We supply FPV flying schools and model shops, which fit their own video gear and look after the craft themselves. We need a 3.5-inch FPV quadcopter, delivered without video and battery.

1. Volume 2,000 a year. Works cost below 130 euros each.
2. Dry mass 162 g. With a 51 g battery and a 32 g video set it must stay under 250 g, the limit of the lightest legal class.
3. Battery: four cells, 14.8 V, up to 73 x 35 x 23 mm, XT30 plug, held by a strap up to 15 mm wide.
4. Thrust of 5.5 N from each rotor in bursts of a few seconds. It must stand 8 g pull-outs with the full 83 g payload.
5. Camera: 20 mm wide, with M2 screws 16 mm apart on each side. Its upward tilt must adjust from 12 to 20 degrees. No propeller may show in a 120 degree horizontal view.
6. Video unit: up to 33.5 x 33.5 x 13 mm, on M2 screws in a 25.5 or 20 mm square. One or two video antennas on tubes of 3 to 3.5 mm.
7. Spares from the trade must fit: motors with four M2 screws on a 12 mm circle, and propellers with a 1.5 mm bore and two M2 screws 5 mm apart.
8. With propellers on, it must lie flat in a case 260 x 220 mm inside.
9. A 2.4 GHz control link and satellite positioning must be on board.
10. Pupils crash every day. An overloaded frame must bend before it breaks and leave no splinters. A school must be able to change an arm, motor or propeller with a hex key, a small spanner and a soldering iron.
11. Use is outdoors in dry weather, over grass and dust.

## Design

**What the brief really loads**

At take-off the craft weighs about 2.36 N, and four rotors at 5.5 N lift 22 N, nine times as much. An 8 g pull-out presses the payload down with 0.083 x 9.81 x 8 = 6.5 N, and asks 2.36 x 8 / 4 = 4.7 N of each rotor. These are small loads for a metal frame. Crashes and the mass limit decide most sizes.

**Keeping propellers out of the picture**

The obvious layout is a square with a 175 mm motor diagonal. With the lens level with the nose, 74.3 mm ahead of the middle, the front propellers leave a view of only 113 degrees. If the lens sits 8 mm further back, that falls to 97.

I widen the square into a rectangle with the same diagonal. The front motors stand 140.4 mm apart, the rear ones 142.2, and the two rows are 103.2 apart. The view is now 142 degrees, or 127 with the lens 8 mm back. Propeller tips pass 14.3 mm from each other, front to rear. The swept outline is 231 x 192 mm, which fits the case.

**A frame that bends**

Carbon laminate is the light choice. It would take roughly 10 g off the four arms, but it splits and splinters when overloaded, which the brief rules out. I use 7075-T6 sheet and cut away what I can.

The arms are 2.5 mm thick and 8.5 wide, with 4.3 mm slots along the middle and windows in the roots. At 3.5 mm the four would weigh 32 g instead of 23, and the craft would be 5 g too heavy. The rear arm is the worse case. Near its inner slot end, 53 mm from the motor, thrust gives 5.5 x 53 / (4.2 x 2.5² / 6) = 67 MPa, far below the sheet's yield of about 500 MPa.

Four arm roots meet under the main board, between a 1.5 mm bottom plate and a 2 mm middle plate. The plates are pocketed to a 0.5 mm floor, with rims and screw bosses left standing. Arms and plates are milled from sheet, so they need no tooling. Every arm cut goes straight through, so a right arm is a left one turned over. Two profiles make four arms, which serves the cost aim.

Ten hardened press nuts in the middle plate take six arm screws and the four board screws, because threads in thin aluminium would wear out with repeated arm changes.

**Stacking the body**

The main board sits in front and the video bay behind it. Standoffs hold the top plate 22 mm above the middle plate. In the rear bay a tray floor lies 15 mm up and is 1.1 thick. The control receiver and its plug add 4.0, which makes 20.1 in all. The tray's side walls hang to 13.5 mm above the plate, so a video unit passes under them if it is 13 mm high with its mounts.

The battery lies on a 1.5 mm rubber pad, 1.3 mm clear of the side panels. The panels have notches for the strap.

**Camera cage**

Two milled 7075 cheeks carry the camera in silicone dampers, 20 mm apart. The upper screw is the pivot. The lower one slides 1.8 mm either way at 16 mm radius, which gives 17 ± 6.4 degrees of tilt.

**Direct drive**

A geared motor would add mass and parts that grit can reach. A 3,450 rpm/V outrunner turns 51,000 rpm unloaded at 14.8 V, so the 31,000 rpm that the propeller needs is within reach without gears.

- The motor gives 0.00277 N m per ampere: 0.030 N m steadily at 11 A and 0.055 at the 20 A peak.
- I estimate that full thrust takes 20 A, or 0.055 N m. That is the whole of the peak and can't be held.
- Hover needs 0.59 N a rotor, a ninth of full thrust, so about 2 A.

Wound stators, magnets and bearings are bought. Base, bell, flux ring and shaft are turned. Thrust passes from the bell through the pressed shaft to a clip and washer under the lower bearing. The bell is open for cooling, which dry-weather use allows.

The propellers are moulded polycarbonate, in two hands. Their underside is pared after moulding to reach a 0.3 mm trailing edge.

**Soft pieces and covers**

Feet and tail mount must give in a crash, so they are TPU. At 8,000 feet a year a mould pays. The tail mount is moulded too, because its antenna seat grips by only 0.1 mm. Its three slanted antenna bores are drilled afterwards, which saves slides in the mould.

Side panels, receiver tray and nose cap are printed in PETG. Four more moulds would weigh on the price at 2,000 a year.

Each foot hangs on two of the four motor screws. The other two clamp the motor metal to metal, so soft plastic never holds it alone. These two are 5 mm long, because 6 mm ones would reach the windings.

**One board, and what the plug can bear**

Separate flight and speed controllers would need a second board, more connectors and more height. One board does both jobs and serves the cost aim. It floats on four grommets at 25.5 mm.

Its planes are laid out for 44 A steadily and 80 A for seconds. The XT30 plug is rated at only 30 A. The processor therefore measures the current and cuts the throttle back when the ten-second mean passes 30 A.

Three leads run along the top of each arm under a tape wrap and enter through notches in the side panels. They are soldered to pads on the board's upper face, where an iron reaches them. The battery leads rise through a window in the top plate, in braided sleeves that keep its edge from chafing them. The control antenna lies across the tail, behind the metal plates, and the satellite receiver sits in the nose cap.

**Assembly and repair**

1. Lay the arms on the bottom plate, add the middle plate with its nuts, then the screws and standoffs.
2. Fit the motors and feet.
3. Lower the board on its screws and solder the leads.
4. Fit the tail mount, antenna and tray, then side panels, cheeks, top plate, nose cap and pad.
5. Fit the propellers last.

A propeller comes off with two screws. For an arm, take off the top plate, then that side's cheek and side panel, unsolder three leads, take off one board nut and remove the arm's three frame screws. A motor's leads come free in the same way, and four screws under the arm release it. All screws are M2 with the same key.

**Check against the brief**

1. Cost: not costed. That must be done against the 130 euros before release. The single board, the two arm profiles and the printed covers serve it.
2. Mass: not shown yet, only estimated. With arms of 3.5 mm sheet the pieces would add up to 167 g, and take-off to about 250 g with no margin under the limit. The 2.5 mm sheet takes 32 x 1.0 / 3.5 = 9 g off, which gives 158 g dry and 158 + 83 = 241 g at take-off, without the sleeves that the motor leads still need. The thinner arms have only half the bending strength. Before release they must be tested for stiffness and in crashes, and the craft must be weighed with those sleeves on.
3. Battery, plug and strap: met. The 73 x 35 mm pack has 82 mm between the battery leads and the rear screws, and 51 mm between the propellers. The plug is an XT30. The strap notches are 18.2 mm wide, for a strap of 15.
4. Thrust: to be tested. It is available in bursts only, because of the motors and the plug. Pull-out: it takes 4.7 N a rotor, within the 5.5; to be tested.
5. Tilt: met, 10.6 to 23.4 degrees. View: met, 127 degrees or more, for a lens up to 8 mm behind the nose.
6. Video unit: its 33.5 mm length fits the 36.3 mm between main board and tail mount. Its height is open: there is 0.5 mm to spare only if the 13 mm include the mounts. The buyer must say whether they do; if not, the tray must sit higher, and a rise of more than 1.9 mm needs longer standoffs too. Antennas: the bores narrow to 2.9 mm; grip to be tested.
7. Trade spares: met, both patterns. The arms have four M2 holes on a 12 mm circle, and the motors a 1.5 mm shaft end and two M2 threads 5 mm apart.
8. Case: met, 231 x 192 mm.
9. Control link and positioning: fitted; range to be tested.
10. Bending before breaking: to be tested. Repair with the three tools: met, with fresh tape for the leads.
11. Dust: to be tested. The motors are unsealed.

Other weak spots: there is no fuse, and pulling the plug is the only hard cut. The frame conducts, so a chafed lead can short and start a fire. The battery leads have braided sleeves against this, but the motor leads don't. Before release, they too must run in braided sleeves wherever they touch or pass metal, within the 4 g that the thinner arms leave free. These leads are 1.4 mm thick, lie 1.5 mm apart and pass 0.15 mm above the middle plate, so a path with room for the sleeves has still to be worked out. The model doesn't have the motor leads' sleeves yet. Each glued rotor must be balanced, which needs a balancing machine.

design.py (build123d, millimetres) builds the pieces and their assembly, and ends with product, the parts list, where each made piece names the folder of its shop programs. Its other words: bodies: what moves as one, the first standing still; joins: how the copies of a body hold; joints: a tree, each at 0 in the pose drawn; cables: drawn only; order: each copy with the way it comes from, and how far; show: about six seconds of the product at work; carries: the load of its use; yearly: how many are made in a year; spec: the ratings, loads, sizes and flows of such a product; drives: what moves each axis; tools: tool points with their payload; balances: it walks, flies, swims or balances. Part 1 of 2:

FILE: design.py
"""3.5-inch deadcat FPV quadcopter, the version without video. The nose points to -y, the craft's left side is +x."""
import functools
import math

from build123d import *


# ---- Axes and levels
FRONT_MOTOR, FRONT_ANGLE = (70.2, -51.6), -22
REAR_MOTOR, REAR_ANGLE = (71.1, 51.6), 45
FOOT_H, ARM_T, PLATE_T, STANDOFF_L, PAD_T = 10, 2.5, 2, 22, 1.5
BOTTOM_T = 1.5
Z_ARM = FOOT_H
Z_BOTTOM = Z_ARM - BOTTOM_T
Z_MIDDLE = Z_ARM + ARM_T
Z_DECK = Z_MIDDLE + PLATE_T
Z_TOP = Z_DECK + STANDOFF_L
Z_PAD = Z_TOP + PLATE_T

# ---- M2 fasteners
M2, M2_PITCH, M2_CORE, M2_CLEAR = 2, 0.4, 1.6, 2.2
HEAD_D, HEAD_H, HEAD_KEY, HEAD_ROOM = 3.5, 1.3, 1.3, 4.3
PRESS_NUT_D, PRESS_NUT_SHANK, PRESS_NUT_FLANGE = 3.2, 1.8, (4.4, 0.8)
PRESS_NUT_HOLE = 3.1
NUT_AF, NUT_H, NUT_COLLAR = 4, 1.6, (3.8, 0.6)  # ISO 10511
STANDOFF_D, STANDOFF_THREAD, STANDOFF_BORE = 3.5, 6.5, STANDOFF_L / 2 + 0.5
SLEEVE_BORE = STANDOFF_D + 0.2

# ---- Hole patterns of the frame, left side
STACK_Y, BAY_Y, STACK_PITCH, SPARE_PITCH = -17.3, 24, 25.5, 20
FRONT_ROOT = [(14.7, -37.8), (17, STACK_Y - 4)]
MID_POST, REAR_POST = (12.5, 2.7), (10.5, 45.6)
REAR_ROOT = [(17, STACK_Y + 4), MID_POST]
CHEEK_IN, CHEEK_OUT = 11.4, 15.2
CHEEK_X = (CHEEK_IN + CHEEK_OUT) / 2
CHEEK_FEET, NOSE_POST = [(CHEEK_X, -65.5), (CHEEK_X, -53)], (CHEEK_X, -50.1)

# ---- Frame: corners are (x, y) or (x, y, radius)
SHEET = "aluminium 7075-T6"
POCKET_FLOOR, POCKET_RIM, POCKET_R, BOSS_D = 0.5, 0.8, 1.1, 4.4
ROOT_WINDOWS = [[(1, 6.2), (6, 6.2), (6.7, 10.4), (11.6, 15.6), (9.2, 19.6), (6.2, 16.1), (1, 16.1)], [(6.2, 1), (14.4, 1), (14.8, 10.2), (10.4, 6.5), (6.2, 5.9)]]  # from the board's centre
ARM_SLOT_W, ARM_SLOT_BRIDGE, ARM_SLOTS = 4.3, 1.5, {FRONT_ANGLE: (-11, -37, 1), REAR_ANGLE: (-11, -55, 2)}  # from, to, how many
ARM_W, WAIST, ROOT_GAP, ROOT_WINDOW = 8.5, 21.7, 0.05, 8
MOTOR_PCD, SHAFT_RELIEF = 12, 5  # 12 mm motor mount, 4 x M2
MOTOR_PAD = [(-10, ARM_W / 2, 6), (-4.8, 7, 2.5), (0.3, 6.1, 6), (6.6, 7.1, 1), (11.3, 0, 1)]  # along and across the arm
FRONT_ROOT_EDGE = [(16.5, -40.8, 2), (12, -40.8, 2), (6, -36, 2), (ROOT_GAP, -36, 0.5)]
REAR_ROOT_EDGE = [(8.7, 6.3, 1.5), (5.3, -0.2, 1.5), (ROOT_GAP, -0.2, 0.5)]
BOTTOM_HALF = [(8.5, -65, 2), (11.5, -68, 1.5), (CHEEK_OUT, -68, 2), (CHEEK_OUT, -43.3, 4), (19, -38.6, 6), (25, -38, 1.5), (27.2, -31.5, 2),
               (WAIST, -25, 12), (WAIST, -9, 25), (25.6, 0.5, 3), (25, 6, 1.5), (19, 8.7, 2), (8.7, 6.3, 1.5), (5.3, -0.2, 1.5)]
NOSE_WINDOW = [(3, -43.3), (5.6, -43.3), (5.6, -49), (8.5, -50.7), (8.5, -58.7), (3, -62.2)]
BOTTOM_WINDOW, STACK_SLOT = 11.4, (9.3, 13.4, 4.4)
MIDDLE_HALF = [(6, -36, 2), (12, -40.8, 2), (16.5, -40.8, 2), (22.6, -37.4, 1.5), (24.6, -30.5, 2), (WAIST, -25.5, 8), (WAIST, -7, 15), (24.3, 1.8, 2),
               (19, 8.4, 2), (15.2, 8, 1), (15.2, 13, 1), (13, 15.2, 2), (13, 32.6, 2), (15.2, 34.8, 1), (15.2, 45.6, 1.5), (11.6, 49, 1.5)]
MIDDLE_WINDOW, WIRE_WINDOW, BAY_OCTAGON = 5.5, (4, 10.6, 5.5), 16
TOP_FRONT, TOP_NARROW, TOP_WIDE = -53.4, 13.3, 15.1
TOP_EARS = [(TOP_NARROW, -5, 1.5), (TOP_WIDE, -3, 1), (TOP_WIDE, 8.5, 1), (TOP_NARROW, 10.5, 1.5)]
TOP_HALF = [(TOP_WIDE, TOP_FRONT, 1), (TOP_WIDE, -37.8, 1), (TOP_NARROW, -36, 1.5), *TOP_EARS, (TOP_NARROW, 26.5, 1.5), (14.4, 28, 1),
            (14.4, 47.7, 1), (8, 50.8, 0.5), (8, 47.8, 1.1), (0, 51.3, 1)]
LEAD_WINDOW = (-39.3, 18, 10)
STRAP_SLOT = [(3.3, -6), (3.3, -27.2), (9, -24.6), (9, -3.4)]
VENT_W = 2
VENT_LINES = [[(-2.2, 20.5), (-6.3, 23.2), (-6.3, 32.8), (0, 28), (6.3, 32.8), (6.3, 25)], [(-6.3, 17.3), (-6.3, 13.2), (0, 9.4), (6.3, 13.2), (6.3, 19), (2.8, 21.8)]]
BOTTOM_POCKETS = [(6, -34.5), (12, -39.3), (20, -36), (26, -34), (26, 10)]
MIDDLE_POCKETS = [(19, -42), (19, 50)]
TOP_POCKETS = [(10, -55), (10, -36), (16, -34), (16, 52)]
PAD_HALF = [(0, -31.5, 2), (TOP_NARROW, -25, 1), *TOP_EARS, (TOP_NARROW, 35.3, 1), (7.7, 38.8, 1), (0, 33.4, 1)]

# ---- Camera cage: corners are (y, z)
RAKE, RAKE_TOP = 24, -37.3  # the slanted joint between cheek and side panel
CHEEK_NOSE = [(-69.8, Z_ARM), (-74.3, 14), (-69.3, 34), (TOP_FRONT - 0.2, Z_PAD)]
CHEEK_BEVEL, CHEEK_WEB, CHEEK_STEP = 0.7, 12.6, 14.2
FLARE_X, FLARE_Z, FLARE_LAND = 18.5, (13.5, 31.7), 2.4
SCOOP_X, SCOOP_Z, SCOOP_DEPTH = 17.2, (16.3, 29.2), 6
RELIEF_X, RELIEF_Z, RELIEF_DEPTH = 15.6, (27.6, 30.4), 4  # inside, the scoop's roof is higher over the board's capacitor
# The recess goes round the tapped holes
CHEEK_RECESS = [(-66.2, 27.8, 0), (-65, 30.3, 1.2), (-51.1, 34.7, 2.4), (-51.1, 31.1, 0), (-46.8, 31.1, 1.2), (-46.4, 28.4, 2), (-51.7, 16.5, 2), (-56, 12.9, 2.4), (-68.5, 16.7, 1.2)]
CHIN_CREASE, CHIN_RUN, CHIN_FALL = [(-67.6, 7.8), (-58.4, 14.7)], (-14.2, 5.1), 0.7  # the outer face falls away toward the nose's lower corner
CHEEK_NOTCH = [(-76, 26), (-62, 28.6), (-62, 15), (-78, 20.7)]
CHEEK_WINDOW = [(-65.6, 24.2), (-64, 29), (-57, 31.6), (-57, 20.6)]
CAMERA_PIVOT, CAMERA_PITCH, CAMERA_TILT, CAMERA_SLOT, CAMERA_W = (-53.5, 31.4), 16, 17, 3.6, 20  # 20 mm camera, M2 screws 16 apart
DAMPER_NECK, DAMPER_D, DAMPER_LIP, DAMPER_LIP_D = 3.4, 5.2, 0.9, 4.6
CHEEK_HOLES = [(NOSE_POST[1], Z_TOP, -1, 3.7), *((y, Z_ARM, 1, 3.2) for _, y in CHEEK_FEET)]  # y, z, up or down, length of thread
TAP_ROOM = 0.5  # drilled beyond the thread

# ---- Covers, tail mount and feet: facet corners are (x, y, z)
PANEL_WALL, PANEL_TOP, PANEL_REAR, PANEL_SKIRT = 1.4, Z_PAD + 0.2, 11.5, -41
PANEL_RIDGE, PANEL_LEAN = 14.4, 32.5
PANEL_APEX, PANEL_CREASE, PANEL_TIP = (23.5, -25), (21.3, 8), (14.6, 23.2)
STRAP_NOTCH, FRONT_NOTCH, REAR_NOTCH, NOTCH_Z = (-24.8, -6.6, 34), (-36.3, -26.8), (-3.4, 7.3), 17.4
SLEEVE_D = 6.2
TRAY_IN, TRAY_OUT, TRAY_HEM, TRAY_FLOOR, TRAY_END, TRAY_BEVEL = 14.7, 16.5, 28, 1.1, 39, 0.5
TRAY_Z, TRAY_SKIRT = Z_DECK + 15, 15.5  # the floor and the skirts below it clear a video unit 14.5 high and 30.5 wide
TRAY_SIDE = [(PANEL_REAR + 0.3, TRAY_HEM, 0), (TRAY_END, TRAY_HEM, 3), (50, 30.3, 2), (50, Z_PAD - 0.1, 2.5), (PANEL_TIP[1] + 0.3, Z_PAD - 0.1, 0)]
LOUVRE_AT, LOUVRE_PITCH, LOUVRE_SIZE, LOUVRE_ANGLE = (24.2, 33.6), 6.5, (8.6, 1.7), 33
TRAY_SLOT_AT, TRAY_SLOT_PITCH, TRAY_SLOT_SIZE = (6, 21), 5.2, (10, 2.6)
TAIL_SHOULDER, TAIL_TOP, TAIL_FRONT = 33.3, Z_PAD + 0.8, 50
TAIL_KNEE, TAIL_CROWN, TAIL_NECK = (10.6, 56.1, 25.1), (0, 57.4, 27.4), (7.8, 51.3)
TAIL_CHEVRON = [(0, 54.8, 0), (*TAIL_NECK, 0), (TAIL_NECK[0], 48.1, 1), (0, 51.5, 0)]
TAIL_POCKET = [(48.8, 17.6), (53.2, 24.6), (48.8, 28.8)]
TAIL_CORE = (12, 11, 26.2, 2)  # a hollow in the front face: wide, high, its middle's height, deep
TAIL_RINGS, TAIL_POCKET_DEPTH = ((Z_DECK, 19.3), (28.8, TAIL_SHOULDER)), 0.8
VIDEO_HOLE_AT, VIDEO_HOLE_D, VIDEO_RISE, VIDEO_SPREAD = (4.7, 55, 29.5), 3.3, 38, 23
CENTRE_HOLE_AT, CENTRE_HOLE_D = (0, 57.6, 27.2), 3.6
GRIP_D, GRIP_FROM, GRIP_TO = 2.9, 2, 11  # the bores narrow inside, and grip antenna tubes of 3 to 3.5
SLIT_FORK, SLIT_W = 32.2, 0.4
ANTENNA_AT, ANTENNA_SPAN, ANTENNA_WIRE, ANTENNA_STEM, STEM_GRIP = (56.4, 17.4), 47.6, 1.3, (2.6, 7.5), 0.1
HOOK_X, HOOK_W, HOOK_MOUTH, HOOK_ANGLE = 10, 2.4, 0.7, 95
HOOK = [(53, 15.2), (58.4, 15.2, 1.8), (58.4, 19.2, 1.2), (55.8, 19.2, 0.5), (54.6, 22.5), (53, 22.5)]
CAP_FRONT, CAP_REAR, CAP_BROW, CAP_RIDGE = (-63.8, 40.3), (-39.3, 43.4), (-57.5, 44), (-45, 48.4)
CAP_HALF_W, CAP_BEVEL, CAP_SEAT, CAP_STEP = (8.2, 11.5), 1.3, 2, (1.9, 0.4)
CAP_EAR = [(8, -59.8), (TOP_WIDE, -54.2), (TOP_WIDE, -43.8), (11, -40.3), (8, -40.3)]
CAP_NOTCH = [(4.2, -39), (3, -43.4), (-3, -43.4), (-4.2, -39)]
GPS_AT, GPS_TILT, GPS_PATCH, GPS_BOARD, GPS_CAN = (-52.4, 44.6), 19.4, (12, 2.5), (15, 0.8), (13, 1.5)
FOOT_T, FOOT_SEAT, FOOT_HEEL, FOOT_BORE = 2.7, 1.5, -9.5, HEAD_D + 0.1

# ---- 1804 motor, heights from the top of the arm
LUG_W, LUG_R, BASE_T, BASE_HUB = 3.8, 7.9, 2.6, 7.6
TUBE_D, TUBE_H, TUBE_BORE, SEAT_D, SEAT_LEAD = 6.36, 9, 4.3, 4.99, 0.15
BEARING_ID, BEARING_OD, BEARING_W, BEARING_SPLIT = 2, 5, 2.5, 2.9  # MR52ZZ
STATOR_D, STATOR_H, STATOR_Z, STATOR_BORE, TEETH, TOOTH_W = 18, 4, 4.8, 6.4, 12, 1.4
COIL_R, COIL_END = (4.8, 8.1), 1.25
POLES, AIR_GAP, MAGNET_H, MAGNET_W = 14, 0.2, 4.5, 3.6
BELL_D, RING_ID, RING_Z, RING_H = 22.4, 20.8, 4.2, 5.8
SPIGOT_D, SPIGOT_ID, SPIGOT_Z = 20.78, 19.2, 8.1
NOTCH_W, MAGNET_Z = MAGNET_W + 0.1, 9.1  # a notch in the spigot places each magnet
BELL_RIM, BELL_EDGE, BELL_ROOF, BELL_BOSS, BELL_BOSS_Z, SEAT_Z = 11.2, 0.5, 10.5, 8.8, 9.5, 12.8
BELL_VAULT = (BELL_BOSS / 2 + 3, 11.3)  # a groove round the boss keeps the cone thin
SPOKES, WINDOW_R, WINDOW_BEVEL, BELL_HOLE = 5, 0.8, 0.25, (7.7, 1.3)
BELL_WINDOW = [(6.3, -1.6), (8.5, -4.6), (10, 0, 8), (8.5, 4.6), (6.3, 1.6)]
SHAFT_D, SHAFT_NOSE, SHAFT_LEAD = 2, 1.5, 0.15
SHAFT_JOURNAL, SHAFT_FIT = 1.99, 2.018  # a slip fit in the bearings, and H7/s6 in the bell
SHAFT_END, SHAFT_STEP, SHAFT_TOP = -1.8, SEAT_Z - 0.25, 18.2
WASHER_T, CLIP_T, CLIP_GROOVE, END_PLAY = 0.4, 0.4, 1.5, 0.1  # DIN 6799 groove; the washer's thickness sets the play

# ---- Propeller, 3.5 x 3.5 x 3: its outer half has a pitch of 75 along the chord and 89 with the camber.
# Rows are (radius, leading edge across and high, trailing edge across and high, thickness)
PROP_D, BLADES, HUB_D, HUB_H, TRAILING_EDGE, CAMBER = 88.9, 3, 12, 5.6, 0.3, 0.04
ROOT_EDGE, ROOT_FADE = 1.8, 21  # the trailing edge thickens toward the hub: what it would be on the axis, and the radius where that ends
MOULDED_EDGE = 1.1
PROP_SCREWS = 5  # T mount: a 1.5 mm shaft, and two M2 screws 5 apart
HUB_CORE, GATE_AT, GATE_WELL = 3.4, (3.15, 2.95), 0.6
BLADE_ROWS = [(3.6, 3.2, 4.3, -3.6, 1.8, 1.9), (7.5, 5.1, 5.1, -5.4, 1.2, 1.7), (12, 6.5, 6, -6.6, 0.45, 1.35), (18, 7.2, 6.6, -7.3, 0.4, 1.2), (24, 6.9, 6.3, -6.8, 0.4, 1.15),
              (30, 5.9, 5.3, -6, 0.6, 1.1), (36, 4.4, 4.2, -5.4, 0.9, 1.1), (41, 2.9, 3.4, -5.1, 1.1, 1.1), (45, 1, 2.7, -4.8, 1.2, 1.1)]

# ---- Electrics
BOARD_T, BOARD_HOLE = 1.6, 3  # 25.5 mm flight controller mount
VIDEO_UNIT, VIDEO_GAP = 33.5, 1.05  # the largest video unit of the 25.5 mm mount, and the room ahead of it
BOARD_TAIL = BAY_Y - VIDEO_UNIT / 2 - VIDEO_GAP - STACK_Y
BOARD_HALF = [(15.2, -25, 1.5), (15.2, -20, 2), (18.6, -13.5, 2), (18.6, 10.5, 2), (15.8, 16.2, 2), (10.3, 16.2, 1), (10.3, BOARD_TAIL, 1)]
GROMMET_D, GROMMET_LOW, GROMMET_HIGH = 4.4, 4, 2.4
Z_GROMMET = Z_DECK + PRESS_NUT_FLANGE[1]
Z_BOARD = Z_GROMMET + GROMMET_LOW
Z_PARTS = Z_BOARD + BOARD_T
BATTERY_PAD, BATTERY_HOLE = (5.4, -22.4), 2.4  # from the board's centre, as are the places below
PHASE_PADS = [(16.6, 2.2), (16.6, 6.6), (8.1, 16.6)]  # on the upper face, where an iron reaches them with the board in place
CAPACITOR_AT, CAPACITOR_D, CAPACITOR_L, CAPACITOR_PITCH, CAPACITOR_HOLE = (11.2, -22.3), 8, 8, 3.5, 0.8
RADIO_SOCKET, VIDEO_SOCKET, GPS_SOCKET, USB_SOCKET = (4, 21.2), (-4, 21.2), (-11.2, -21.6), (0, WIRE_WINDOW[0] - STACK_Y)
SOCKET_SIZE, SOCKET_FLOOR, SIGNAL_PLUG, SIGNAL_PITCH = (6, 2.9, 4.25), 1, (5, 2.2, 5), 1  # JST SH, 4 ways
PACK_Y = 5  # the middle of a 73 mm pack, between the leads and the rear screws
PLUG_AT, PLUG_SIZE, PLUG_PITCH = (-1.3, -22, 63.3), (10.2, 12.4, 5.2), 5  # XT30
RECEIVER_AT, RECEIVER_SIZE = (3, 25), (11, 18, 2.6)
MOTOR_WIRE, WIRE_PITCH, BATTERY_WIRE, SIGNAL_WIRE, COAX = 1.4, 1.5, 2.2, 0.8, 1.1
WRAP_L, WRAP_T, WRAP_AT = 10, 0.3, {FRONT_ANGLE: -38.5, REAR_ANGLE: -56.2}
LEAD_SLEEVE_AT, LEAD_SLEEVE_L = -12.5, 4


# ---- Sketch helpers
LOW = (Align.CENTER, Align.CENTER, Align.MIN)
UP, DOWN, FLIP = [0, 0, 1], [0, 0, -1], Rot(180, 0, 0)


def outline(corners, r=0):
    """A face through corners; each is rounded by its own radius, or by r."""
    with BuildSketch() as sketch:
        Polygon(*[c[:2] for c in corners], align=None)
        for c in corners:
            if radius := c[2] if len(c) > 2 else r:
                fillet(sketch.vertices().sort_by_distance((c[0], c[1], 0))[0], radius)
    return sketch.sketch


def flipped(corners):
    return [(-c[0], *c[1:]) for c in corners]


def symmetric(half):
    return half + flipped([c for c in reversed(half) if c[0]])


def both_sides(places):
    return places + flipped(places)


def square(y, pitch):
    return [(sx * pitch / 2, y + sy * pitch / 2) for sy in (-1, 1) for sx in (1, -1)]


def on_arm(motor, angle, u, v, *rest):
    """The place u along and v across an arm, from its motor."""
    c, s = math.cos(math.radians(angle)), math.sin(math.radians(angle))
    return (motor[0] + u * c - v * s, motor[1] + u * s + v * c, *rest)


def arm_edge(motor, angle, side, x, r):
    """The corner where an arm's straight edge reaches x."""
    x0, y0 = on_arm(motor, angle, 0, side * ARM_W / 2)
    return (x, y0 + (x - x0) * math.tan(math.radians(angle)), r)


def rake(z, ahead=0):
    """The place (y, z) on the slanted joint between cheek and panel, or ahead of it."""
    return (RAKE_TOP - (Z_TOP - z) * math.tan(math.radians(RAKE)) - ahead, z)


def facet(a, b, c, outward=(1, 0, 0)):
    """The plane through three corners, facing outward."""
    normal = (Vector(b) - Vector(a)).cross(Vector(c) - Vector(a))
    return Plane(origin=a, z_dir=normal if normal.dot(Vector(outward)) > 0 else -normal)


def upright(a, b):
    return facet((*a, 0), (*b, 0), (*a, 1))


def side(x):
    """A sketch plane at x with y to the right and z up."""
    return Plane.YZ.offset(x)


def motor_screws():
    return PolarLocations(MOTOR_PCD / 2, 4, 45, rotate=False)


MOTOR_SCREWS, FOOT_SCREWS = ([p.position for p in motor_screws()][k::2] for k in (0, 1))


def turned(profile):
    """The section (radius, height) of a round piece."""
    return Plane.XZ * outline(profile)


# ---- Frame
def pockets(face, screws, region, ribs=()):
    """All of a plate's face within region that a round cutter reaches, but for a rim along each edge, a boss round each screw, and the ribs."""
    with BuildSketch() as centres:
        offset(Face(face.outer_wire()), -POCKET_RIM - POCKET_R)
        for window in face.inner_wires():
            offset(Face(window), POCKET_RIM + POCKET_R, mode=Mode.SUBTRACT)
        with Locations(*screws):
            Circle(BOSS_D / 2 + POCKET_R, mode=Mode.SUBTRACT)
        for a, b in [*ribs, *map(flipped, ribs)]:
            SlotCenterPoint((Vector(a) + Vector(b)) / 2, b, POCKET_RIM + 2 * POCKET_R, mode=Mode.SUBTRACT)
        add(outline(symmetric(region)), mode=Mode.INTERSECT)
    with BuildSketch() as sketch:
        for room in centres.faces():
            if room.area > POCKET_R:
                offset(room, POCKET_R, mode=Mode.ADD)
    return sketch.sketch


def arm(motor, angle, root, screws, quarter):
    pad = [(u, -v, r) for u, v, r in MOTOR_PAD] + MOTOR_PAD[-2::-1]
    outer, inner, count = ARM_SLOTS[angle]
    pitch = (outer - inner + ARM_SLOT_BRIDGE) / count
    with BuildPart() as part:
        with BuildSketch():
            add(outline([on_arm(motor, angle, *c) for c in pad] + root))
            with Locations(*screws, *[(p / 2, STACK_Y + quarter * p / 2) for p in (STACK_PITCH, SPARE_PITCH)]):
                Circle(M2_CLEAR / 2, mode=Mode.SUBTRACT)
            with Locations(Location(motor, angle)):
                Circle(SHAFT_RELIEF / 2, mode=Mode.SUBTRACT)
                with motor_screws():
                    Circle(M2_CLEAR / 2, mode=Mode.SUBTRACT)
                with Locations(((outer + inner) / 2, 0)), GridLocations(pitch, 0, count, 1):
                    SlotOverall(pitch - ARM_SLOT_BRIDGE, ARM_SLOT_W, mode=Mode.SUBTRACT)
            for window in ROOT_WINDOWS:
                add(outline([(x, STACK_Y + quarter * y) for x, y in window], POCKET_R), mode=Mode.SUBTRACT)
        extrude(amount=ARM_T)
    return part.part


def root_corner(quarter):
    """An arm's inner corners, from the waist to the centre line; the four roots butt against each other."""
    half, butt = ROOT_WINDOW / 2, STACK_Y + quarter * ROOT_GAP
    return [(WAIST, butt, 0.5), (half, butt, 0.5), (half, STACK_Y + quarter * half, 1.1), (ROOT_GAP, STACK_Y + quarter * half, 0.5)]


def make_front_arm():
    at = (FRONT_MOTOR, FRONT_ANGLE)
    root = [arm_edge(*at, 1, WAIST, 10), *root_corner(-1), *FRONT_ROOT_EDGE[::-1], arm_edge(*at, -1, 23, 8)]
    return arm(*at, root, FRONT_ROOT, -1)


def make_rear_arm():
    at = (REAR_MOTOR, REAR_ANGLE)
    root = [arm_edge(*at, 1, 23, 8), *REAR_ROOT_EDGE, *root_corner(1)[::-1], arm_edge(*at, -1, WAIST, 20)]
    return arm(*at, root, REAR_ROOT, 1)


ARM_SCREWS, STACK = both_sides(FRONT_ROOT + REAR_ROOT[:1]), square(STACK_Y, STACK_PITCH)
PRESS_NUTS = ARM_SCREWS + STACK
POSTS = both_sides([MID_POST, REAR_POST])


def make_bottom_plate():
    inner, outer, width = STACK_SLOT
    screws = both_sides(FRONT_ROOT + REAR_ROOT + CHEEK_FEET)
    with BuildPart() as part:
        with BuildSketch() as plate:
            add(outline(symmetric(BOTTOM_HALF)))
            for window in (NOSE_WINDOW, flipped(NOSE_WINDOW)):
                add(outline(window, 1.1), mode=Mode.SUBTRACT)
            with Locations((0, STACK_Y)):
                RectangleRounded(BOTTOM_WINDOW, BOTTOM_WINDOW, 1.5, mode=Mode.SUBTRACT)
                with PolarLocations((inner + outer) / math.sqrt(2), 4, 45):
                    SlotCenterToCenter((outer - inner) * math.sqrt(2), width, mode=Mode.SUBTRACT)
        extrude(amount=BOTTOM_T)
        extrude(Pos(0, 0, POCKET_FLOOR) * pockets(plate.face(), screws, BOTTOM_POCKETS, [(FRONT_ROOT[0], STACK[0]), (MID_POST, STACK[2])]), BOTTOM_T, UP, mode=Mode.SUBTRACT)
        with Locations(Plane.XY.offset(BOTTOM_T)), Locations(*screws):
            Hole(M2_CLEAR / 2)
    return part.part


def make_middle_plate():
    # 25.5 and 20 mm mounts for the main board and for a video unit
    screws = POSTS + square(STACK_Y, SPARE_PITCH) + square(BAY_Y, STACK_PITCH) + square(BAY_Y, SPARE_PITCH)
    ribs = [((0, y), (WAIST, y)) for y in (STACK[0][1], STACK_Y, MID_POST[1])]
    with BuildPart() as part:
        with BuildSketch() as plate:
            add(outline(symmetric(MIDDLE_HALF)))
            with Locations((0, STACK_Y)):
                RectangleRounded(MIDDLE_WINDOW, MIDDLE_WINDOW, 1.1, mode=Mode.SUBTRACT)
            with Locations((0, WIRE_WINDOW[0])):
                RectangleRounded(*WIRE_WINDOW[1:], 1.1, mode=Mode.SUBTRACT)
            add(outline([(p.X, p.Y + BAY_Y) for p in (Vector(BAY_OCTAGON / 2 / math.cos(math.pi / 8), 0).rotate(Axis.Z, 22.5 + 45 * k) for k in range(8))], 1.1), mode=Mode.SUBTRACT)
            with Locations(*PRESS_NUTS):
                Circle(PRESS_NUT_HOLE / 2, mode=Mode.SUBTRACT)
        extrude(amount=PLATE_T)
        extrude(pockets(plate.face(), screws + PRESS_NUTS, MIDDLE_POCKETS, ribs), PLATE_T - POCKET_FLOOR, UP, mode=Mode.SUBTRACT)
        with Locations(Plane.XY.offset(PLATE_T)), Locations(*screws):
            Hole(M2_CLEAR / 2)
    return part.part


def deck_openings():
    """The strap slots and the vent slots over the rear bay, which pass through top plate and pad."""
    with BuildSketch() as sketch:
        for slot in (STRAP_SLOT, flipped(STRAP_SLOT)):
            add(outline(slot, 0.9))
        for line in VENT_LINES:
            with BuildLine():
                Polyline(*line)
                offset(amount=VENT_W / 2)
            make_face()
    return sketch.sketch


def make_top_plate():
    screws = POSTS + both_sides([NOSE_POST])
    with BuildPart() as part:
        with BuildSketch() as plate:
            add(outline(symmetric(TOP_HALF)))
            add(deck_openings(), mode=Mode.SUBTRACT)
            with Locations((0, LEAD_WINDOW[0])):
                RectangleRounded(*LEAD_WINDOW[1:], 1.1, mode=Mode.SUBTRACT)
        extrude(amount=PLATE_T)
        extrude(pockets(plate.face(), screws, TOP_POCKETS), PLATE_T - POCKET_FLOOR, UP, mode=Mode.SUBTRACT)
        with Locations(Plane.XY.offset(PLATE_T)), Locations(*screws):
            Hole(M2_CLEAR / 2)
    return part.part


def make_battery_pad():
    with BuildPart() as part:
        with BuildSketch():
            add(outline(symmetric(PAD_HALF)))
            add(deck_openings(), mode=Mode.SUBTRACT)
            with Locations(*both_sides([MID_POST])):
                Circle(HEAD_D / 2 + 0.2, mode=Mode.SUBTRACT)
        extrude(amount=PAD_T)
    return part.part


def make_standoff():
    with BuildPart() as part:
        Cylinder(STANDOFF_D / 2, STANDOFF_L, align=LOW)
        chamfer(part.edges().filter_by(GeomType.CIRCLE), 0.2)
        for end in (Plane.XY.offset(STANDOFF_L), Plane.XY.reverse()):
            with Locations(end):
                Hole(M2 / 2, STANDOFF_THREAD)
                Hole(M2_CORE / 2, STANDOFF_BORE)
    return part.part


# ---- Camera cage
CAMERA_LOWER = (CAMERA_PIVOT[0] - CAMERA_PITCH * math.sin(math.radians(CAMERA_TILT)), CAMERA_PIVOT[1] - CAMERA_PITCH * math.cos(math.radians(CAMERA_TILT)))
CHEEK_SIDE = [*CHEEK_NOSE, (CHEEK_NOSE[-1][0], Z_TOP), rake(Z_TOP), rake(Z_ARM)]
SCOOP = [rake(SCOOP_Z[0], -2), (*rake(SCOOP_Z[0], SCOOP_DEPTH), 1.1), (*rake(SCOOP_Z[1], SCOOP_DEPTH), 1.1), rake(SCOOP_Z[1], -2)]
RELIEF = [rake(RELIEF_Z[0], -2), rake(RELIEF_Z[0], RELIEF_DEPTH), (*rake(RELIEF_Z[1], RELIEF_DEPTH), 1.1), rake(RELIEF_Z[1], -2)]
FLARE_FOOT = FLARE_LAND + (FLARE_X - CHEEK_OUT) / math.cos(math.radians(RAKE)) * 0.75


def flare_facets():
    """The front, upper and lower slopes of the air scoop at the cheek's rear edge."""
    return [facet((FLARE_X, *rake(Z_TOP, FLARE_LAND)), (FLARE_X, *rake(Z_ARM, FLARE_LAND)), (CHEEK_OUT, *rake(Z_ARM, FLARE_FOOT))),
            facet((FLARE_X, 0, FLARE_Z[1]), (FLARE_X, 1, FLARE_Z[1]), (CHEEK_OUT, 0, Z_TOP)),
            facet((FLARE_X, 0, FLARE_Z[0]), (FLARE_X, 1, FLARE_Z[0]), (CHEEK_OUT, 0, Z_ARM))]


def chin():
    a, b = (Vector(CHEEK_OUT, *p) for p in CHIN_CREASE)
    down = Vector(-CHIN_FALL, *CHIN_RUN)
    return Face(Wire.make_polygon([a, b, b + down, a + down]))


@functools.cache
def make_left_cheek():
    with BuildPart() as flare:
        extrude(side(CHEEK_OUT) * outline([rake(Z_ARM), rake(Z_TOP), rake(Z_TOP, FLARE_FOOT), rake(Z_ARM, FLARE_FOOT)]), FLARE_X - CHEEK_OUT)
        for plane in flare_facets():
            split(bisect_by=plane, keep=Keep.BOTTOM)
    with BuildPart() as part:
        extrude(side(CHEEK_IN) * outline(CHEEK_SIDE), CHEEK_OUT - CHEEK_IN)
        brow = [e for e in part.edges() if e.center().Y < TOP_FRONT - 1 and e.center().Z > Z_ARM + 1 and abs(e.center().X - CHEEK_X) > 1]
        chamfer(brow, CHEEK_BEVEL)
        extrude(side(CHEEK_WEB) * outline(CHEEK_RECESS), FLARE_X, mode=Mode.SUBTRACT)
        extrude(side(CHEEK_STEP) * outline(CHEEK_NOTCH), FLARE_X, mode=Mode.SUBTRACT)
        extrude(chin(), 1, (1, 0, 0), mode=Mode.SUBTRACT)
        add(flare.part)
        extrude(side(0) * outline(SCOOP), SCOOP_X, mode=Mode.SUBTRACT)
        extrude(side(0) * outline(RELIEF), RELIEF_X, mode=Mode.SUBTRACT)
        with BuildSketch(side(0)):
            add(outline(CHEEK_WINDOW, 1.1))
            with Locations(CAMERA_PIVOT):
                Circle(DAMPER_NECK / 2)
            with Locations(CAMERA_LOWER):
                SlotCenterToCenter(CAMERA_SLOT, DAMPER_NECK, rotation=-CAMERA_TILT)
        extrude(amount=CHEEK_OUT, mode=Mode.SUBTRACT)
        for y, z, way, length in CHEEK_HOLES:
            with Locations(Plane(origin=(CHEEK_X, y, z), z_dir=(0, 0, -way))):
                Hole(M2 / 2, length)
                Hole(M2_CORE / 2, length + TAP_ROOM)
                with Locations((0, 0, -length - TAP_ROOM)):
                    Cone(0, M2_CORE / 2, 0.3 * M2_CORE, align=(Align.CENTER, Align.CENTER, Align.MAX), mode=Mode.SUBTRACT)
    return part.part


def make_right_cheek():
    with BuildPart() as part:
        add(mirror(make_left_cheek(), Plane.YZ, mode=Mode.PRIVATE))
    return part.part


def damper(slot):
    """A silicone grommet round a camera screw; z = 0 is the cheek's inner face."""
    web, inner = CHEEK_WEB - CHEEK_IN, CHEEK_IN - CAMERA_W / 2
    with BuildPart() as part:
        for d, z, h, mode in ((DAMPER_D, -inner, inner, Mode.ADD), (DAMPER_NECK, 0, web, Mode.ADD), (DAMPER_LIP_D, web, DAMPER_LIP, Mode.ADD), (M2 - 0.2, -inner, inner + web + DAMPER_LIP, Mode.SUBTRACT)):
            with BuildSketch(Plane.XY.offset(z)):
                SlotCenterToCenter(slot, d) if slot else Circle(d / 2)
            extrude(amount=h, mode=mode)
        ends = part.faces().sort_by(Axis.Z)
        fillet(ends[0].outer_wire().edges() + ends[-1].outer_wire().edges(), 0.5)
    return part.part


def make_pivot_damper():
    return damper(0)


def make_slot_damper():
    return damper(CAMERA_SLOT)


# ---- Covers, tail mount and feet
def panel_skin(inset):
    """The faceted body that a side panel is the skin of."""
    lean = math.tan(math.radians(PANEL_LEAN))
    roof = lambda x, y: (x, y, PANEL_TOP - (x - PANEL_RIDGE) / lean)
    apex, knee, toe = roof(*PANEL_APEX), roof(FLARE_X + 0.3, rake(FLARE_Z[1])[0]), (FLARE_X + 0.1, *rake(FLARE_Z[0]))
    planes = [facet(apex, knee, roof(PANEL_RIDGE, 0)), facet(apex, knee, toe), upright(PANEL_APEX, toe[:2]), upright(PANEL_APEX, PANEL_CREASE), upright(PANEL_CREASE, PANEL_TIP),
              facet(toe, (CHEEK_OUT + 0.2, *rake(Z_ARM)), (PANEL_APEX[0] - 0.3, PANEL_APEX[1], Z_DECK - 1))]
    with BuildPart() as part:
        with Locations((15, -15, 24)):
            Box(20 + inset, 80, 32)
        for plane in planes:
            split(bisect_by=plane.offset(-inset), keep=Keep.BOTTOM)
    return part.part


@functools.cache
def make_left_panel():
    notch = lambda y0, y1, rim, floor, r: [(y0, rim), (y0, floor, r), (y1, floor, r), (y1, rim)]
    profile = [rake(PANEL_TOP, -0.15), *notch(*STRAP_NOTCH[:2], PANEL_TOP, STRAP_NOTCH[2], 1.5), (-5, PANEL_TOP), (-3.6, Z_TOP), (9.1, Z_TOP), (10.5, PANEL_TOP),
               (PANEL_TIP[1], PANEL_TOP), (PANEL_REAR, TRAY_HEM + 0.2), (PANEL_REAR, Z_DECK), *notch(*REAR_NOTCH[::-1], Z_DECK, NOTCH_Z, 1.5), *notch(*FRONT_NOTCH[::-1], Z_DECK, NOTCH_Z, 1.5),
               (PANEL_SKIRT, Z_DECK), (PANEL_SKIRT, Z_ARM), rake(Z_ARM, -0.15)]
    low, high = SCOOP_Z[0] + 1.2, SCOOP_Z[1] - 1.2
    # A rib stiffens the front leg
    with BuildPart() as rib:
        extrude(side(CHEEK_OUT + 0.6) * outline([rake(Z_ARM, -2.2), rake(Z_ARM, -5.5), rake(FLARE_Z[1], -5.5), rake(FLARE_Z[1], -2.2)]), 10)
        add(panel_skin(0.5), mode=Mode.INTERSECT)
        add(panel_skin(PANEL_WALL + 1.8), mode=Mode.SUBTRACT)
    with BuildPart() as part:
        add(panel_skin(0))
        add(panel_skin(PANEL_WALL), mode=Mode.SUBTRACT)
        add(rib.part)
        extrude(side(TOP_NARROW + 0.15) * outline(profile), 15, mode=Mode.INTERSECT)
        with BuildSketch(Plane.XY.offset(Z_TOP)):
            add(outline(symmetric(TOP_HALF)))
            offset(amount=0.15)
        extrude(amount=2 * PLATE_T, mode=Mode.SUBTRACT)
        # The tongue that hooks behind the cheek's scoop, and its root
        extrude(side(CHEEK_OUT + 0.4) * outline([rake(low, -3), rake(low, 4.6), rake(high, 4.6), rake(high, -3)], 0.6), SCOOP_X - CHEEK_OUT - 0.5)
        extrude(side(SCOOP_X - 0.5) * outline([rake(low, -3), rake(low, -0.3), rake(high, -0.3), rake(high, -3)]), 1.6)
        # The sleeve on the middle standoff, and its web
        foot = TRAY_Z + TRAY_FLOOR
        with BuildSketch(Plane.XY.offset(foot)):
            with Locations(MID_POST):
                Circle(SLEEVE_D / 2)
        extrude(amount=Z_TOP - foot)
        with BuildSketch(Plane.XZ.offset(-MID_POST[1])):
            Polygon((MID_POST[0], foot), (18.7, foot), (15, Z_TOP - 0.3), (MID_POST[0], Z_TOP - 0.3), align=None)
        extrude(amount=1.2, both=True)
        with Locations((*MID_POST, Z_TOP)):
            Hole(SLEEVE_BORE / 2, STANDOFF_L)
    return part.part


def make_right_panel():
    with BuildPart() as part:
        add(mirror(make_left_panel(), Plane.YZ, mode=Mode.PRIVATE))
    return part.part


def make_receiver_tray():
    """The white tray over the rear bay; its walls are the vented covers behind the side panels."""
    front = TRAY_SIDE[0][0] + 1.6
    with BuildPart() as part:
        with BuildSketch(side(TRAY_IN)):
            add(outline(TRAY_SIDE))
            with Locations(*[(LOUVRE_AT[0] + k * LOUVRE_PITCH, LOUVRE_AT[1]) for k in range(3)]):
                SlotOverall(*LOUVRE_SIZE, rotation=LOUVRE_ANGLE, mode=Mode.SUBTRACT)
        extrude(amount=TRAY_OUT - TRAY_IN)
        chamfer(part.faces().sort_by(Axis.X)[-1].outer_wire().edges(), TRAY_BEVEL)
        with Locations((0, BAY_Y, TRAY_Z)):
            Box(2 * TRAY_SKIRT, 2 * VIDEO_UNIT, PLATE_T, align=(Align.CENTER, Align.CENTER, Align.MAX), mode=Mode.SUBTRACT)
        # Floor, with an eye on the middle standoff
        with BuildSketch(Plane.XY.offset(TRAY_Z)):
            Polygon((0, front), (MID_POST[0] - 5, front), (MID_POST[0] - 2.2, MID_POST[1]), (TRAY_IN, MID_POST[1]), (TRAY_IN, TRAY_END), (0, TRAY_END), align=None)
        extrude(amount=TRAY_FLOOR)
        with Locations((*MID_POST, TRAY_HEM)):
            Cylinder(SLEEVE_D / 2, TRAY_Z + TRAY_FLOOR - TRAY_HEM, align=LOW)
            Cylinder(SLEEVE_BORE / 2, STANDOFF_L, mode=Mode.SUBTRACT)
        with BuildSketch(Plane.XY.offset(TAIL_SHOULDER)):
            with Locations(REAR_POST):
                Circle(SLEEVE_D / 2 - 0.2)
                Rectangle(TRAY_IN - REAR_POST[0], 4, align=(Align.MIN, Align.CENTER))
                Circle(SLEEVE_BORE / 2, mode=Mode.SUBTRACT)
        extrude(amount=Z_TOP - TAIL_SHOULDER)
        mirror(about=Plane.YZ)
        with BuildSketch(Plane.XY.offset(TRAY_Z)):
            with Locations(TRAY_SLOT_AT), GridLocations(0, TRAY_SLOT_PITCH, 1, 3):
                RectangleRounded(*TRAY_SLOT_SIZE, 0.5)
        extrude(amount=TRAY_FLOOR, mode=Mode.SUBTRACT)
    return part.part


TAIL_FLANK = ((REAR_POST[0] + SLEEVE_D / 2, 47.2), TAIL_KNEE[:2])
VIDEO_WAY = Vector(0, 1, 0).rotate(Axis.X, VIDEO_RISE)
CENTRE_BOSS = Plane(origin=CENTRE_HOLE_AT, x_dir=(1, 0, 0), z_dir=VIDEO_WAY)
ANTENNA_BORES = [(CENTRE_BOSS, CENTRE_HOLE_D), *((Plane(origin=at, z_dir=VIDEO_WAY.rotate(Axis.Z, -s * VIDEO_SPREAD)), VIDEO_HOLE_D) for s, at in zip((1, -1), both_sides([VIDEO_HOLE_AT])))]


def antenna_bore(mouth, d):
    with BuildPart() as part:
        revolve(turned([(0, 3), (d / 2, 3), (d / 2, -GRIP_FROM), (GRIP_D / 2, 0.3 * (GRIP_D - d) - GRIP_FROM), (GRIP_D / 2, -GRIP_TO), (0, -GRIP_TO)]))
    return mouth * part.part


def hook_eye():
    """The eye of a hook opens upward, so that a snag from the front only pulls the wire deeper in."""
    with BuildSketch() as sketch, Locations(ANTENNA_AT):
        Circle(ANTENNA_WIRE / 2)
        Rectangle(2, HOOK_MOUTH, rotation=HOOK_ANGLE, align=(Align.MIN, Align.CENTER))
    return sketch.sketch


def flank_pocket():
    """The triangular pocket in the left flank."""
    corners = [Axis((0, y, z), (1, 0, 0)).intersect(upright(*TAIL_FLANK).offset(-TAIL_POCKET_DEPTH)) for y, z in TAIL_POCKET]
    return Face(Wire.make_polygon(corners))

def tail_blank():
    """The tail mount as it is moulded, before its antenna bores are drilled."""
    (wide, front), back = TAIL_FLANK[0], (0, 1, 0)
    with BuildPart() as part:
        extrude(Plane.XY.offset(Z_DECK) * outline([(0, TAIL_FRONT), (7, TAIL_FRONT), (7.8, REAR_POST[1]), (wide, REAR_POST[1]), *TAIL_FLANK, (TAIL_KNEE[0] - 0.7, 58), (0, 58)]), TAIL_SHOULDER - Z_DECK)
        split(bisect_by=facet(TAIL_KNEE, TAIL_CROWN, (*TAIL_NECK, TAIL_SHOULDER + 0.3), back), keep=Keep.BOTTOM)
        split(bisect_by=facet(TAIL_KNEE, TAIL_CROWN, (TAIL_KNEE[0], 53.4, Z_DECK), back), keep=Keep.BOTTOM)
        split(bisect_by=facet((wide - 0.6, front + 1, TAIL_SHOULDER), (wide + 0.2, front + 1, 30.5), (TAIL_KNEE[0] + 0.3, *TAIL_KNEE[1:])), keep=Keep.BOTTOM)
        extrude(Plane.XY.offset(TAIL_SHOULDER - 2) * outline(TAIL_CHEVRON), TAIL_TOP - TAIL_SHOULDER + 2)
        # Two rings on the rear standoff, the pocket in the flank, and the hook for the control antenna's wire
        for low, high in TAIL_RINGS:
            with BuildSketch(Plane.XY.offset(low)):
                with Locations(REAR_POST):
                    Circle(SLEEVE_D / 2)
            extrude(amount=high - low)
        with Locations((*REAR_POST, TAIL_SHOULDER)):
            Hole(SLEEVE_BORE / 2, STANDOFF_L)
        extrude(flank_pocket(), 3, (1, 0, 0), mode=Mode.SUBTRACT)
        extrude(side(HOOK_X) * (outline(HOOK) - hook_eye()), HOOK_W / 2, both=True)
        mirror(about=Plane.YZ)
        with BuildSketch(Plane.XZ.offset(-TAIL_FRONT)), Locations((0, TAIL_CORE[2])):
            RectangleRounded(*TAIL_CORE[:2], 1.5)
        extrude(amount=-TAIL_CORE[3], mode=Mode.SUBTRACT)
        # The boss for a single video antenna
        with BuildSketch(CENTRE_BOSS):
            RegularPolygon(CENTRE_HOLE_D / 2 + 1, 6, major_radius=False)
        extrude(amount=-5)
        # The slits from the three bores to the top are grooves, and the antennas' leads are threaded through the bores
        with BuildSketch(Plane.XZ.offset(-TAIL_FRONT - 1)) as slits:
            for x, _, z in (*both_sides([VIDEO_HOLE_AT]), CENTRE_HOLE_AT, (0, 0, TAIL_TOP + 1)):
                SlotCenterPoint((x / 2, (z + SLIT_FORK) / 2), (x, z), SLIT_W)
        add(extrude(slits.sketch, -10, mode=Mode.PRIVATE) - Pos(0, -SLIT_W, -SLIT_W / 2) * part.part, mode=Mode.SUBTRACT)
        # The seat of the control antenna
        with Locations(Plane(origin=(0, *ANTENNA_AT), z_dir=back)):
            Hole((ANTENNA_STEM[0] - STEM_GRIP) / 2, 10)
        with Locations(Plane(origin=(0, *ANTENNA_AT), z_dir=(1, 0, 0))):
            Cylinder(2.2, 14, mode=Mode.SUBTRACT)
    return part.part


def make_tail_mount():
    with BuildPart() as part:
        add(tail_blank())
        add([antenna_bore(*bore) for bore in ANTENNA_BORES], mode=Mode.SUBTRACT)
    return part.part


GPS_PLACE = Pos(0, *GPS_AT) * Rot(GPS_TILT, 0, 0)


def make_nose_cap():
    half = lambda y: CAP_HALF_W[0] + (CAP_HALF_W[1] - CAP_HALF_W[0]) * (y - CAP_FRONT[0]) / (CAP_REAR[0] - CAP_FRONT[0])
    profile = [CAP_FRONT, CAP_BROW, CAP_RIDGE, CAP_REAR, (CAP_REAR[0], Z_PAD + 1.6), (CAP_REAR[0] - 2, Z_PAD), (TOP_FRONT - 0.2, Z_PAD), (TOP_FRONT - 1, Z_PAD - 1.2), (-59.8, Z_PAD - 1.2), (CAP_FRONT[0], Z_PAD + 0.5)]
    with BuildPart() as ear:
        extrude(Plane.XY.offset(Z_PAD) * outline(CAP_EAR), 6)
        split(bisect_by=facet((*CAP_EAR[1], Z_PAD + 1.8), (*CAP_EAR[2], Z_PAD + 2.8), (10, -50, Z_PAD + 3.7), (0, 0, 1)), keep=Keep.BOTTOM)
    with BuildPart() as part:
        extrude(side(0) * outline(profile), CAP_HALF_W[1] + 1)
        split(bisect_by=upright((CAP_HALF_W[0], CAP_FRONT[0]), (CAP_HALF_W[1], CAP_REAR[0])), keep=Keep.BOTTOM)
        for (y0, z0), (y1, z1) in ((CAP_FRONT, CAP_BROW), (CAP_BROW, CAP_RIDGE)):
            split(bisect_by=facet((half(y0) - CAP_BEVEL, y0, z0), (half(y1) - CAP_BEVEL, y1, z1), (half(y1), y1, z1 - CAP_BEVEL)), keep=Keep.BOTTOM)
        # The roof's middle stands a step above its edges
        with BuildPart(mode=Mode.SUBTRACT):
            extrude(side(0) * outline([(y, z + rise) for rise, way in ((-CAP_STEP[1], 1), (1, -1)) for y, z in (CAP_FRONT, CAP_BROW, CAP_RIDGE, CAP_REAR)[::way]]), CAP_HALF_W[1])
            split(bisect_by=upright((CAP_HALF_W[0], CAP_FRONT[0]), (CAP_HALF_W[1], CAP_REAR[0])).offset(-CAP_STEP[0]), keep=Keep.TOP)
        add(ear.part)
        with Locations((*NOSE_POST, Z_PAD + CAP_SEAT + 3)):
            CounterBoreHole(M2_CLEAR / 2, HEAD_ROOM / 2, 3)
        mirror(about=Plane.YZ)
        extrude(Plane.XY.offset(Z_PAD) * outline(CAP_NOTCH), 12, mode=Mode.SUBTRACT)
        # The stepped pocket of the satellite receiver
        for size, top in ((GPS_PATCH[0], 0), (GPS_BOARD[0], -GPS_PATCH[1])):
            with BuildSketch(Plane(GPS_PLACE).offset(top)):
                Rectangle(size + 0.3, size + 0.3)
            extrude(amount=-12, mode=Mode.SUBTRACT)
    return part.part


def make_foot():
    """z = 0 is the face against the arm; x runs outward along the arm."""
    half = [(FOOT_HEEL, 3, 1), *MOTOR_PAD[1:]]
    with BuildPart() as part:
        extrude(outline([(u, -v, r) for u, v, r in half] + half[-2::-1]), -FOOT_T)
        # The skid: a keel along the arm and a short rib across it
        for z, front, rear, width in ((-FOOT_T, 10, -5.5, 3.6), (-FOOT_H, 5.2, -1.6, 2.2)):
            with BuildSketch(Plane.XY.offset(z)), Locations(((front + rear) / 2, 0)):
                Rectangle(front - rear, width)
        loft()
        for z, length, width in ((-FOOT_T, 11, 3.4), (-FOOT_H, 6, 2.4)):
            with BuildSketch(Plane.XY.offset(z)):
                RectangleRounded(width, length, 0.8)
        loft()
        # Two screws hold the foot; the heads of the other two pass it, and clamp the motor metal to metal
        with Locations(*[(x, y, -FOOT_H) for x, y, _ in MOTOR_SCREWS]):
            Cylinder(FOOT_BORE / 2, FOOT_H, align=LOW, mode=Mode.SUBTRACT)
        with Locations(*[Pos(x, y, -FOOT_H) * FLIP for x, y, _ in FOOT_SCREWS]):
            CounterBoreHole(M2_CLEAR / 2, FOOT_BORE / 2, FOOT_H - FOOT_SEAT)
    return part.part


# ---- Motor
def make_motor_base():
    seat, lead = SEAT_D / 2, SEAT_LEAD
    with BuildPart() as part:
        revolve(turned([(seat + lead, 0), (LUG_R, 0), (LUG_R, BASE_T), (BASE_HUB / 2, BASE_T), (BASE_HUB / 2, STATOR_Z), (TUBE_D / 2, STATOR_Z), (TUBE_D / 2, TUBE_H - 0.2), (TUBE_D / 2 - 0.2, TUBE_H),
                        (seat + lead, TUBE_H), (seat, TUBE_H - lead), (seat, TUBE_H - BEARING_W), (TUBE_BORE / 2, TUBE_H - BEARING_W), (TUBE_BORE / 2, BEARING_W), (seat, BEARING_W), (seat, lead)]))
        with BuildSketch() as cross:
            for angle in (45, 135):
                Rectangle(2 * LUG_R + 1, LUG_W, rotation=angle)
            fillet(cross.vertices().sort_by_distance((0, 0, 0))[:4], 3)
        extrude(amount=TUBE_H, mode=Mode.INTERSECT)
        with Locations((0, 0, BASE_T)), motor_screws():
            Hole(M2 / 2)
    return part.part


def bell_windows():
    with BuildSketch() as sketch:
        with PolarLocations(0, SPOKES):
            add(outline(BELL_WINDOW, WINDOW_R))
    return sketch.sketch


def make_bell():
    rim, nose = RING_Z + RING_H, BEARING_SPLIT / 2
    with BuildPart() as part:
        revolve(turned([(SHAFT_D / 2, TUBE_H), (nose, TUBE_H), (nose, BELL_BOSS_Z), (BELL_BOSS / 2, BELL_BOSS_Z), (BELL_BOSS / 2, BELL_VAULT[1]), BELL_VAULT, (BELL_VAULT[0], BELL_ROOF),
                        (SPIGOT_ID / 2, BELL_ROOF), (SPIGOT_ID / 2, SPIGOT_Z), (SPIGOT_D / 2 - 0.2, SPIGOT_Z), (SPIGOT_D / 2, SPIGOT_Z + 0.2), (SPIGOT_D / 2, rim), (BELL_D / 2, rim),
                        (BELL_D / 2, BELL_RIM - BELL_EDGE), (BELL_D / 2 - BELL_EDGE, BELL_RIM), (HUB_D / 2, SEAT_Z), (SHAFT_D / 2, SEAT_Z)]))
        extrude(bell_windows(), SEAT_Z, mode=Mode.SUBTRACT)
        cone = part.faces().filter_by(GeomType.CONE).sort_by(SortBy.AREA)[-1]
        chamfer([edge for edge in cone.edges() if edge.geom_type not in (GeomType.CIRCLE, GeomType.LINE)], WINDOW_BEVEL)
        with BuildSketch(), PolarLocations(SPIGOT_D / 2, POLES):
            Rectangle(3, NOTCH_W)
        extrude(amount=MAGNET_Z, mode=Mode.SUBTRACT)
        with Locations((0, 0, SEAT_Z)):
            with PolarLocations(BELL_HOLE[0], SPOKES, 180 / SPOKES):
                Hole(BELL_HOLE[1] / 2)
            with PolarLocations(PROP_SCREWS / 2, 2):
                Hole(M2 / 2)
    return part.part


def tube(outer, inner, height, z=0):
    with BuildPart() as part:
        with BuildSketch(Plane.XY.offset(z)):
            Circle(outer / 2)
            Circle(inner / 2, mode=Mode.SUBTRACT)
        extrude(amount=height)
    return part.part


def make_flux_ring():
    return tube(BELL_D, RING_ID, RING_H, RING_Z)


GROOVE_Z = (-WASHER_T - CLIP_T - END_PLAY, -WASHER_T)


def make_shaft():
    r, nose, top, lead = SHAFT_JOURNAL / 2, SHAFT_NOSE / 2, SHAFT_TOP, SHAFT_LEAD
    with BuildPart() as part:
        revolve(turned([(0, SHAFT_END), (r - lead, SHAFT_END), (r, SHAFT_END + lead), (r, GROOVE_Z[0]), (CLIP_GROOVE / 2, GROOVE_Z[0]), (CLIP_GROOVE / 2, GROOVE_Z[1]), (r, GROOVE_Z[1]),
                        (r, BELL_BOSS_Z), (SHAFT_FIT / 2, BELL_BOSS_Z), (SHAFT_FIT / 2, SHAFT_STEP - SHAFT_FIT / 2 + nose), (nose, SHAFT_STEP), (nose, top - lead), (nose - lead, top), (0, top)]))
    return part.part


def make_magnet():
    with BuildPart() as part:
        with BuildSketch(Plane.XY.offset(MAGNET_Z)):
            Circle(RING_ID / 2 - 0.02)
            Circle(STATOR_D / 2 + AIR_GAP, mode=Mode.SUBTRACT)
            Rectangle(RING_ID, MAGNET_W, align=(Align.MIN, Align.CENTER), mode=Mode.INTERSECT)
        extrude(amount=-MAGNET_H)
    return part.part


@functools.cache
def make_stator():
    with BuildPart() as part:
        with BuildSketch(Plane.XY.offset(STATOR_Z)):
            Circle(STATOR_D / 2)
            Circle(STATOR_D / 2 - 0.6, mode=Mode.SUBTRACT)
            with PolarLocations(STATOR_D / 2, TEETH, 180 / TEETH):
                Rectangle(2, 1, mode=Mode.SUBTRACT)
            with PolarLocations(0, TEETH):
                Rectangle(STATOR_D / 2 - 0.3, TOOTH_W, align=(Align.MIN, Align.CENTER))
            Circle(COIL_R[0] - 0.3)
            Circle(STATOR_BORE / 2, mode=Mode.SUBTRACT)
        extrude(amount=STATOR_H)
    return part.part


def make_winding():
    with BuildPart() as coil:
        for r in COIL_R:
            with BuildSketch(side(r)), Locations((0, STATOR_Z + STATOR_H / 2)):
                RectangleRounded(0.46 * r, STATOR_H + 2 * COIL_END, 0.2 * r)
        loft()
        with Locations((0, 0, STATOR_Z + STATOR_H / 2)):
            Box(STATOR_D, TOOTH_W, STATOR_H, mode=Mode.SUBTRACT)
    with BuildPart() as part:
        with PolarLocations(0, TEETH):
            add(coil.part)
        add(tube(2 * COIL_R[0] + 1.2, 2 * COIL_R[0] - 1, 0.7, STATOR_Z - COIL_END - 0.2))  # the links from coil to coil
    return part.part


def make_bearing_inner():
    return tube(BEARING_SPLIT, BEARING_ID, BEARING_W)


def make_bearing_outer():
    with BuildPart() as part:
        add(tube(BEARING_OD, TUBE_BORE - 0.1, BEARING_W))
        add(tube(TUBE_BORE, BEARING_SPLIT + 0.06, BEARING_W - 0.4, 0.2))  # shields and balls
    return part.part


def make_thrust_washer():
    return tube(BEARING_SPLIT + 0.3, SHAFT_D + 0.1, WASHER_T)


def make_clip():
    with BuildPart() as part:
        add(tube(4, CLIP_GROOVE, CLIP_T))
        extrude(outline([(0, 0.64), (0.5, 0.64), (2.2, 1.1), (2.2, -1.1), (0.5, -0.64), (0, -0.64)]), CLIP_T, mode=Mode.SUBTRACT)
    return part.part


# ---- Propellers
def blade_line(row, f, skin=0, moulded=False):
    """A point of a blade's section: f runs from the leading edge (0) to the trailing edge (1); skin is 1 above and -1 below the camber line."""
    r, lead, lead_z, trail, trail_z, thick = row
    half = (thick - (thick - TRAILING_EDGE) * f * f) / 2 * math.sqrt(1 - (1 - max(f, 0)) ** 10)  # a round nose, and a long taper
    least = max(MOULDED_EDGE * moulded, ROOT_EDGE * (1 - r / ROOT_FADE))
    stock = max(least - 2 * half, 0) if skin < 0 and f > 1 / 3 else 0
    return (lead + (trail - lead) * f, lead_z + (trail_z - lead_z) * f + 4 * CAMBER * (lead - trail) * f * (1 - f) + skin * half - stock)


@functools.cache
def make_propeller_ccw(moulded=False):
    steps = [k / 10 for k in range(11)]
    with BuildPart() as blade:
        for row in BLADE_ROWS:
            with BuildSketch(side(row[0])):
                with BuildLine():
                    upper, lower = (add(Edge.make_spline([blade_line(row, t * t, skin, moulded) for t in steps], parameters=steps)).edge() for skin in (1, -1))
                    Line(upper @ 1, lower @ 1)
                make_face()
        loft()
        Cylinder(PROP_D / 2, 20, mode=Mode.INTERSECT)
    with BuildPart() as part:
        Cone(HUB_D / 2, HUB_D / 2 - 0.1, HUB_H, align=LOW)
        with PolarLocations(0, BLADES):
            add(blade.part)
        with Locations((0, 0, HUB_H)):
            Hole(SHAFT_NOSE / 2 + 0.02)
            with PolarLocations(PROP_SCREWS / 2, 2):
                Hole(M2_CLEAR / 2)
        # Two cores keep the hub's walls even; a well takes the gate's scar, and its twin balances it
        with PolarLocations(HUB_CORE, 2, 90):
            Cone(1.4, 1.3, HUB_H - 1.6, align=LOW, mode=Mode.SUBTRACT)
        with Locations(GATE_AT, -Vector(GATE_AT)):
            Cone(1.3, 1.1, GATE_WELL, align=LOW, mode=Mode.SUBTRACT)
    return part.part


def make_propeller_cw():
    with BuildPart() as part:
        add(mirror(make_propeller_ccw(), Plane.XZ, mode=Mode.PRIVATE))
    return part.part


# ---- Electrics
def make_main_board():
    with BuildPart() as part:
        with BuildSketch():
            add(outline(symmetric(BOARD_HALF)))
            with Locations(*square(0, STACK_PITCH)):
                Circle(BOARD_HOLE / 2, mode=Mode.SUBTRACT)
            with Locations(*both_sides([BATTERY_PAD])):
                Circle(BATTERY_HOLE / 2, mode=Mode.SUBTRACT)
            with Locations(CAPACITOR_AT), GridLocations(CAPACITOR_PITCH, 0, 2, 1):
                Circle(CAPACITOR_HOLE / 2, mode=Mode.SUBTRACT)
        extrude(amount=BOARD_T)
    return part.part


def make_grommet():
    with BuildPart() as part:
        for d, z, h in ((GROMMET_D, 0, GROMMET_LOW), (BOARD_HOLE, GROMMET_LOW, BOARD_T), (GROMMET_D, GROMMET_LOW + BOARD_T, GROMMET_HIGH)):
            add(tube(d, M2 + 0.05, h, z))
    return part.part


def make_battery_plug():
    """XT30 with pins; y = 0 is the face that the leads enter."""
    w, length, h = PLUG_SIZE
    key = lambda less: [(-w / 2 + less, -h / 2 + less), (w / 2 - 1.3 - less / 2, -h / 2 + less), (w / 2 - less, -h / 2 + 1.3 + less / 2), (w / 2 - less, h / 2 - 1.3 - less / 2), (w / 2 - 1.3 - less / 2, h / 2 - less), (-w / 2 + less, h / 2 - less)]
    with BuildPart() as part:
        extrude(Plane.XZ * outline(key(0), 0.3), -length)
        extrude(Plane.XZ.offset(-length) * outline(key(0.55)), 6.5, mode=Mode.SUBTRACT)
        with BuildSketch(Plane.XZ.offset(-2)):
            Rectangle(w + 1, h + 1)
            add(outline(key(0.25)), mode=Mode.SUBTRACT)
        extrude(amount=-0.6, mode=Mode.SUBTRACT)
        with BuildSketch(Plane.XZ.offset(-1)), GridLocations(PLUG_PITCH, 0, 2, 1):
            Circle(1)
        extrude(amount=2 - length)
    return part.part


def make_capacitor():
    """It stands on the board; the origin is between its legs."""
    with BuildPart() as part:
        Cylinder(CAPACITOR_D / 2, CAPACITOR_L, align=LOW)
        fillet(part.edges().filter_by(GeomType.CIRCLE), 0.6)
        with BuildSketch(), GridLocations(CAPACITOR_PITCH, 0, 2, 1):
            Circle(CAPACITOR_HOLE / 2 - 0.1)
        extrude(amount=-BOARD_T - 0.8)
    return part.part


def make_signal_plug(tight=0.04):
    """The two ribs key it; the origin is the socket's."""
    w, d, h = SIGNAL_PLUG
    with BuildPart() as part:
        with BuildSketch(Plane.XY.offset(SOCKET_FLOOR)):
            Rectangle(w + tight, d + tight)
            with Locations((0, d / 4)):
                Rectangle(w + 0.5, d / 4)
        extrude(amount=h)
    return part.part


def make_signal_socket():
    with BuildPart() as part:
        Box(*SOCKET_SIZE, align=LOW)
        add(make_signal_plug(0), mode=Mode.SUBTRACT)
    return part.part
